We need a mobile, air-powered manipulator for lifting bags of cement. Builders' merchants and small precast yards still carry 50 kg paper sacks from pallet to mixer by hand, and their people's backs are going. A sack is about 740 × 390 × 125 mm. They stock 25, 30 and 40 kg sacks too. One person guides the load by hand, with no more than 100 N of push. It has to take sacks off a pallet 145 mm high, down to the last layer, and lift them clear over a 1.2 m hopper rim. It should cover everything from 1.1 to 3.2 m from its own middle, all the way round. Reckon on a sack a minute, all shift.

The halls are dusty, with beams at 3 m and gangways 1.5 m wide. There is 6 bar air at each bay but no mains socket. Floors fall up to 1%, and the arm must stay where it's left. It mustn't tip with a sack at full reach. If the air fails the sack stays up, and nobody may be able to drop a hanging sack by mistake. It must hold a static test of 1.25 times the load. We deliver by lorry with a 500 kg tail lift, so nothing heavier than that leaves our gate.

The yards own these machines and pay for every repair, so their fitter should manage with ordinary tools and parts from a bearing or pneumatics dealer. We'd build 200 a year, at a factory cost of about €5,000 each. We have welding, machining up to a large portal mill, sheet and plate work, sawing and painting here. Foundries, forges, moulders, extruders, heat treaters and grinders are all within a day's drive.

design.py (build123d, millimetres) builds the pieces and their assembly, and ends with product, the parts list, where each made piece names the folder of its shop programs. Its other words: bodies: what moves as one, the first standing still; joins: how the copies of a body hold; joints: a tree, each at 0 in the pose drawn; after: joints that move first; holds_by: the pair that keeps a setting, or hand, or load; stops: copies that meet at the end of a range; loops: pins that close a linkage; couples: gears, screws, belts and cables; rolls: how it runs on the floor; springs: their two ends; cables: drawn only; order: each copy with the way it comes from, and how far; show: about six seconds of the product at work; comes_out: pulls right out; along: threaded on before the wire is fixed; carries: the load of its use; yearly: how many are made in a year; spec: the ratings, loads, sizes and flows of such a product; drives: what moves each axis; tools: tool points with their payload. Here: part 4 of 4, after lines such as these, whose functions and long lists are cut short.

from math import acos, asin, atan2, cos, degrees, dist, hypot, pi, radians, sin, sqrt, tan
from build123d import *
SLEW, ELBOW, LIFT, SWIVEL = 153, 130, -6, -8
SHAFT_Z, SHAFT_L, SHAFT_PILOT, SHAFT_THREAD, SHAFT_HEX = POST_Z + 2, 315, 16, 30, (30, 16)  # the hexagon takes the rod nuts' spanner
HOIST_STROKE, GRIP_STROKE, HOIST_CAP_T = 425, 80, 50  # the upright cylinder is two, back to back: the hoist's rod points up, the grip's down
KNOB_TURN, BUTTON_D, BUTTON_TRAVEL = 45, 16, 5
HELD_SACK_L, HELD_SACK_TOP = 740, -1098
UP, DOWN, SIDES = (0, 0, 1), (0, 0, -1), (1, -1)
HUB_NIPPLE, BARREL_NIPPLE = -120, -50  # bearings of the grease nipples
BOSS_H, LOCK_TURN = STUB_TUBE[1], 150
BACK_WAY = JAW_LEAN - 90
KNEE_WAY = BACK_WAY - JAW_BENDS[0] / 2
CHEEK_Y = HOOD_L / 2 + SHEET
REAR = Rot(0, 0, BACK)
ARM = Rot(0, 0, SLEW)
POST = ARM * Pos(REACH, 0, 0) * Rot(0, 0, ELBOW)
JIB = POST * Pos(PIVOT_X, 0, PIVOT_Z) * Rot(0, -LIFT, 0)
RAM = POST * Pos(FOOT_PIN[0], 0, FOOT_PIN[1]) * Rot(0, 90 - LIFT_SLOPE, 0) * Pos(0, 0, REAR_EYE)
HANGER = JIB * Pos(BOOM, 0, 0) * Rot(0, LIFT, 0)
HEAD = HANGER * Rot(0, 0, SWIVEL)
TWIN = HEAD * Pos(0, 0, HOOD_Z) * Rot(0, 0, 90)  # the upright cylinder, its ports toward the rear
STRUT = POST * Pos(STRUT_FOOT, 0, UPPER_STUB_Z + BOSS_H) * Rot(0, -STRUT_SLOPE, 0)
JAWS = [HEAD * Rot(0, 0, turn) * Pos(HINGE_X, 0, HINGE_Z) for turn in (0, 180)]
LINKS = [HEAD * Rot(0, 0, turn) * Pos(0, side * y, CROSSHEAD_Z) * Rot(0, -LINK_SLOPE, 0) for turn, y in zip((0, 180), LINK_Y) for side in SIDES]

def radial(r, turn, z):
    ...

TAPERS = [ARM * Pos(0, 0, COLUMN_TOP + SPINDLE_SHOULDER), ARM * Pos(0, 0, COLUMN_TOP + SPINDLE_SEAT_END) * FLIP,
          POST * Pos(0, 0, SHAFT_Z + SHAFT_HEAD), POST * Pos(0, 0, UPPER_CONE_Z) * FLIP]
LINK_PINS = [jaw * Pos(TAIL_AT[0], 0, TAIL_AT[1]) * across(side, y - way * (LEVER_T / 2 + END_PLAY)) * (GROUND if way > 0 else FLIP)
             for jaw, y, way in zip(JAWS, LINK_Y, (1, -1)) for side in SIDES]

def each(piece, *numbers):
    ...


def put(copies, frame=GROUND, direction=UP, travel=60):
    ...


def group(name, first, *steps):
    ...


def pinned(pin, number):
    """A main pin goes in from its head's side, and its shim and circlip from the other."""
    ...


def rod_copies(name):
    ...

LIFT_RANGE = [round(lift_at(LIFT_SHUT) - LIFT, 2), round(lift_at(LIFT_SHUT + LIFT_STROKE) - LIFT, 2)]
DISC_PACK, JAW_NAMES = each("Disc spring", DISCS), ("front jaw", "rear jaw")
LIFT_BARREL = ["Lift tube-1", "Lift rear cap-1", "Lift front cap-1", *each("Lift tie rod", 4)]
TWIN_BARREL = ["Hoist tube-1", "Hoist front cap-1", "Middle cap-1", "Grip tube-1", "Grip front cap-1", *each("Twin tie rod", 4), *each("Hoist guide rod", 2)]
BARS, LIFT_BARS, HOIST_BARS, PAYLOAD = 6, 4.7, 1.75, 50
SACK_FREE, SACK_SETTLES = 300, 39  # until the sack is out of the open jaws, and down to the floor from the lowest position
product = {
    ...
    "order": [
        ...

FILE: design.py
        put(["Air unit-1", "Hand hole plug-1"], REAR, (1, 0, 0)), put(each("Air screw", 2), REAR, (1, 0, 0), 20),
        group("elbow brake", "Brake ring-1", put("Brake lining-1", direction=DOWN, travel=10)),
        *[group(f"roller {k}", f"Roller-{k}", put([f"Roller bearing {part}-{2 * k - 1}" for part in ("inner", "outer")], direction=DOWN, travel=25), put(f"Support washer-{k}"),
                put([f"Roller bearing {part}-{2 * k}" for part in ("inner", "outer")], travel=25), put(f"Eccentric-{k}", direction=DOWN)) for k in (1, 2)],

        group("arm", "Arm tube-1", put("Hub-1", ARM, (-1, 0, 0)), put("Barrel-1", ARM, (1, 0, 0)), put(["Chord-1", "Drop post-1"], direction=DOWN),
              put("Brace-1", ARM, (0, 1, 0), 80), put("End cap-1", direction=DOWN), put("Roller block-1", ARM, (-1, 0, 0)), put(each("Roller plate", 2), ARM, (-1, 0, 0)),
              put("Brake boss-1", ARM, (0, -1, 0)), put("Buffer boss-1", ARM, (0, 1, 0), 90),
              *[put([f"Bearing cone-{k}", f"Bearing cup-{k}"], place, DOWN, 120 if k == 2 else 50) for k, place in enumerate(TAPERS, 1)],
              put(each("Shaft seal", 2), direction=DOWN, travel=20), put("Shaft seal-3", travel=20), put("Seal ring-1"), *[put(copy, travel=20) for copy in ("@elbow brake", *DISC_PACK)],
              put("Grease nipple-1", radial(0, SLEW + HUB_NIPPLE, 0), travel=20), put("Grease nipple-2", radial(0, SLEW + BARREL_NIPPLE, 0), travel=20),
              put("Buffer-1", ARM, (0, 1, 0), 30), put("Buffer-2", ARM, (0, -1, 0), 30), put("Grommet-1", travel=20),
              *[put(f"@roller {k}", ARM, (-1, 0, 0), 70) for k in (1, 2)], put(each("Roller washer", 2), ARM, (-1, 0, 0), 50),
              put(each("Roller bolt", 2), travel=95), put(each("Roller nut", 2), direction=DOWN, travel=20)),
        put("@arm", travel=320), put("Preload shim-1", travel=100), put("Spindle cap-1", travel=100), put(each("Spindle screw", 4), travel=120),
        put(["Union stem-1", "Union ring-1"], travel=120), put("Hub cap-1"), put(each("Cap screw", 3), travel=20),
        *[put(f"Brake {part}-1", travel=120) for part in ("pad", "spring", "screw")],
        group("elbow frame", "Post-1", put(each("Stub", 2), POST, (-1, 0, 0)), put(["Lower boss-1", "Upper boss-1"], POST, (-1, 0, 0)), put("Strut-1", POST, (-1, 0, 1)),
              put(["End cap-2", "Brake peg-1"], direction=DOWN), put("Ear-1", POST, (0, 1, 0)), put("Ear-2", POST, (0, -1, 0)), put(each("Lug", 2), POST, (1, 0, 0)),
              put(each("Keeper", 1, 4), POST, (0, -1, 0), 20), put("Supply tee-1", STRUT, travel=20), put("Clip screw-6", STRUT, travel=20),
              put(each("Hose clip", 2), POST, (0, 1, 0), 20), put(each("Clip screw", 2), POST, (0, 1, 0), 20)),
        put("@elbow frame", POST, (1, 0, 0), 150), put("Elbow shaft-1", direction=DOWN, travel=SHAFT_L + 10), put("Lock screw-1", POST * radial(0, LOCK_TURN, 0), travel=25),
        group("boom", "Boom-1", put("Pivot sleeve-1", JIB, (0, 1, 0), 90), put(each("Lug", 3, 4), JIB, DOWN), put("Flanged bush-1", JIB, (0, 1, 0), 30),
              put("Flanged bush-2", JIB, (0, -1, 0), 30), put(each("Keeper", 2, 3), JIB, (0, -1, 0), 20),
              put([*each("Hose clip", 3, 4, 5), "Tip union-1"], JIB, (0, 1, 0), 20), put(each("Clip screw", 3, 4, 5, 7), JIB, (0, 1, 0), 20)),
        put("@boom", JIB, travel=100), *pinned("Pivot pin-1", 4),
        *[group(f"rod end {k}", [f"Rod end-{k}", f"Rod end ball-{k}"], put(f"Rod nut-{k}", place, DOWN, 45)) for k, place in ((1, RAM), (2, HANGER))],
        group("lift cylinder", LIFT_BARREL + rod_copies("Lift"), put(["Holding valve-1", "Silencer-1"], RAM, (0, 1, 0), 20), put("@rod end 1", RAM)),
        put("@lift cylinder", POST, (1, 0, -1), 100), put(each("Foot spacer", 2), direction=DOWN), *pinned("Lug pin-1", 1),
        put(each("Lug spacer", 2), JIB, (1, 0, 0)), *pinned("Lug pin-2", 2),
        *[group(name, f"Jaw-{k}", put(each("Lever", 2 * k - 1, 2 * k), place * Rot(0, -BACK_WAY, 0), (-1, 0, 0), 130), put(f"Knee strip-{k}", place * Rot(0, -KNEE_WAY, 0), DOWN, 40),
                *[put(f"{piece}-{2 * k - 1 + n + extra}", place, (0, out * side, 0))
                  for piece, extra, out in (("Jaw hub", 0, 1), ("Flanged bush", 2, 1), ("Flanged bush", 6, -1)) for n, side in enumerate(SIDES)])
          for k, (name, place) in enumerate(zip(JAW_NAMES, JAWS), 1)],
        *[group(f"link {k}", f"Link-{k}", put(each("Link bush", 2 * k - 1, 2 * k), place, (0, 1, 0), 20)) for k, place in enumerate(LINKS, 1)],
        group("linkage", "Crosshead-1",
              *[put(copy, HEAD, (0, side, 0), 50) for side, copies in ((1, ("@link 1", "Link spacer-1", "@link 4")), (-1, ("@link 2", "Link spacer-2", "@link 3"))) for copy in copies],
              put(each("E-clip", 5, 6), HEAD, (-1, 0, 0), 30), *[put(f"@{name}", place, (1, 0, 0), 100) for name, place in zip(JAW_NAMES, JAWS)],
              *[put(f"Link pin-{k}", place, DOWN, 35) for k, place in enumerate(LINK_PINS, 1)], *[put(f"E-clip-{k}", place, (-1, 0, 0), 30) for k, place in enumerate(LINK_PINS, 1)]),
        group("near cheek", "Cheek-1", put(each("Hinge boss", 2), HEAD, (0, 1, 0))), group("far cheek", "Far cheek-1", put(each("Holder boss", 2), HEAD, (0, -1, 0))),
        group("hood", "Hood-1", put("Doubler-1", direction=DOWN), put("Bleed guard-1"), put("@far cheek", HEAD, (0, 1, 0)), put("@near cheek", HEAD, (0, -1, 0))),
        group("handle", "Handle-1", put("Handle pad-1", HEAD, (0, -1, 0)), put("Handle pad-2", HEAD, (0, 1, 0)), put("Handle bar-1", HEAD, (1, 0, 0)), put("Panel-1", HEAD, (1, 0, 0), 80),
              put(each("Handle plug", 2), HEAD, (-1, 0, 0), 20), put(["Stop valve-1", "Stop stem-1"], HEAD, (0, 1, 0), 40),
              put(["Control unit-1", *each("Knob", 2), "Button-1"], HEAD, (-1, 0, 0), 70), put(each("Panel nut", 2), HEAD, (1, 0, 0), 30),
              put("Panel nut-3", HEAD, (0, -1, 0), 30), put("Stop head-1", HEAD, (0, -1, 0), 20)),
        group("swivel", ["Swivel body-1", "Swivel stem-1"], put("Rod nut-3", direction=DOWN, travel=45), put("@rod end 2")),
        group("upright cylinder", TWIN_BARREL + rod_copies("Hoist") + rod_copies("Grip"), put([*each("Holding valve", 2, 3), "Silencer-2", "Flow valve-1"], TWIN, (0, 1, 0), 20), put("@swivel")),
        group("gripper", "@hood", put("@upright cylinder", travel=100), put(each("Cylinder screw", 4), direction=DOWN, travel=30), put("@handle", HEAD, (1, 0, 0), 200),
              *[put(each(piece, *range(first, first + 4)), HEAD, (0, side * out, 0), 20) for piece, out in (("Handle screw", 1), ("Handle nut", -1)) for first, side in ((1, 1), (5, -1))],
              put("@linkage", direction=DOWN, travel=260), put("Crosshead screw-1", direction=DOWN, travel=340),
              put(each("Hinge shaft", 2), HEAD, (0, 1, 0), 2 * CHEEK_Y + 10), put(each("Axle holder", 2), direction=DOWN, travel=20), put(each("Holder screw", 4), HEAD, (0, 1, 0), 25)),
        put("@gripper", JIB, (1, 0, 0), 100), put(each("Tip spacer", 2), JIB, (1, 0, 0)), *pinned("Tip pin-1", 3),
        put("Held sack-1", HEAD, (0, 1, 0), HELD_SACK_L),
    ],
    "show": [
        {"move": {"lift": 9, "hanger.turn": -9, "lift knob": KNOB_TURN}, "seconds": 0.7},
        {"move": {"slew": 110, "elbow": -70, "swivel": 80, "lift knob": 0}, "seconds": 2.2},
        {"move": {"lift": LIFT_RANGE[0], "hanger.turn": -LIFT_RANGE[0], "lift knob": -KNOB_TURN}, "seconds": 1.4},
        {"move": {"hoist": HOIST_STROKE}, "seconds": 1},
        {"move": {"grip": GRIP_STROKE, "lift knob": 0, "grip knob": KNOB_TURN, "second hand": BUTTON_TRAVEL}, "seconds": 0.7},
        {"move": {"sack": SACK_SETTLES}, "seconds": 0.1},
        {"move": {"hoist": HOIST_STROKE + SACK_SETTLES - SACK_FREE, "sack": SACK_FREE, "lift knob": KNOB_TURN, "grip knob": 0, "second hand": 0}, "seconds": 0.7},
    ],
    "carries": [{"on": each("Jaw", 2), "newtons": round(9.81 * PAYLOAD)}],
    "spec": {
        "grams": 350000,
        "loads": [{"in": "Lift tube-1", "bar": BARS}, {"in": "Hoist tube-1", "bar": BARS}, {"in": "Grip tube-1", "bar": BARS}],
    },
}
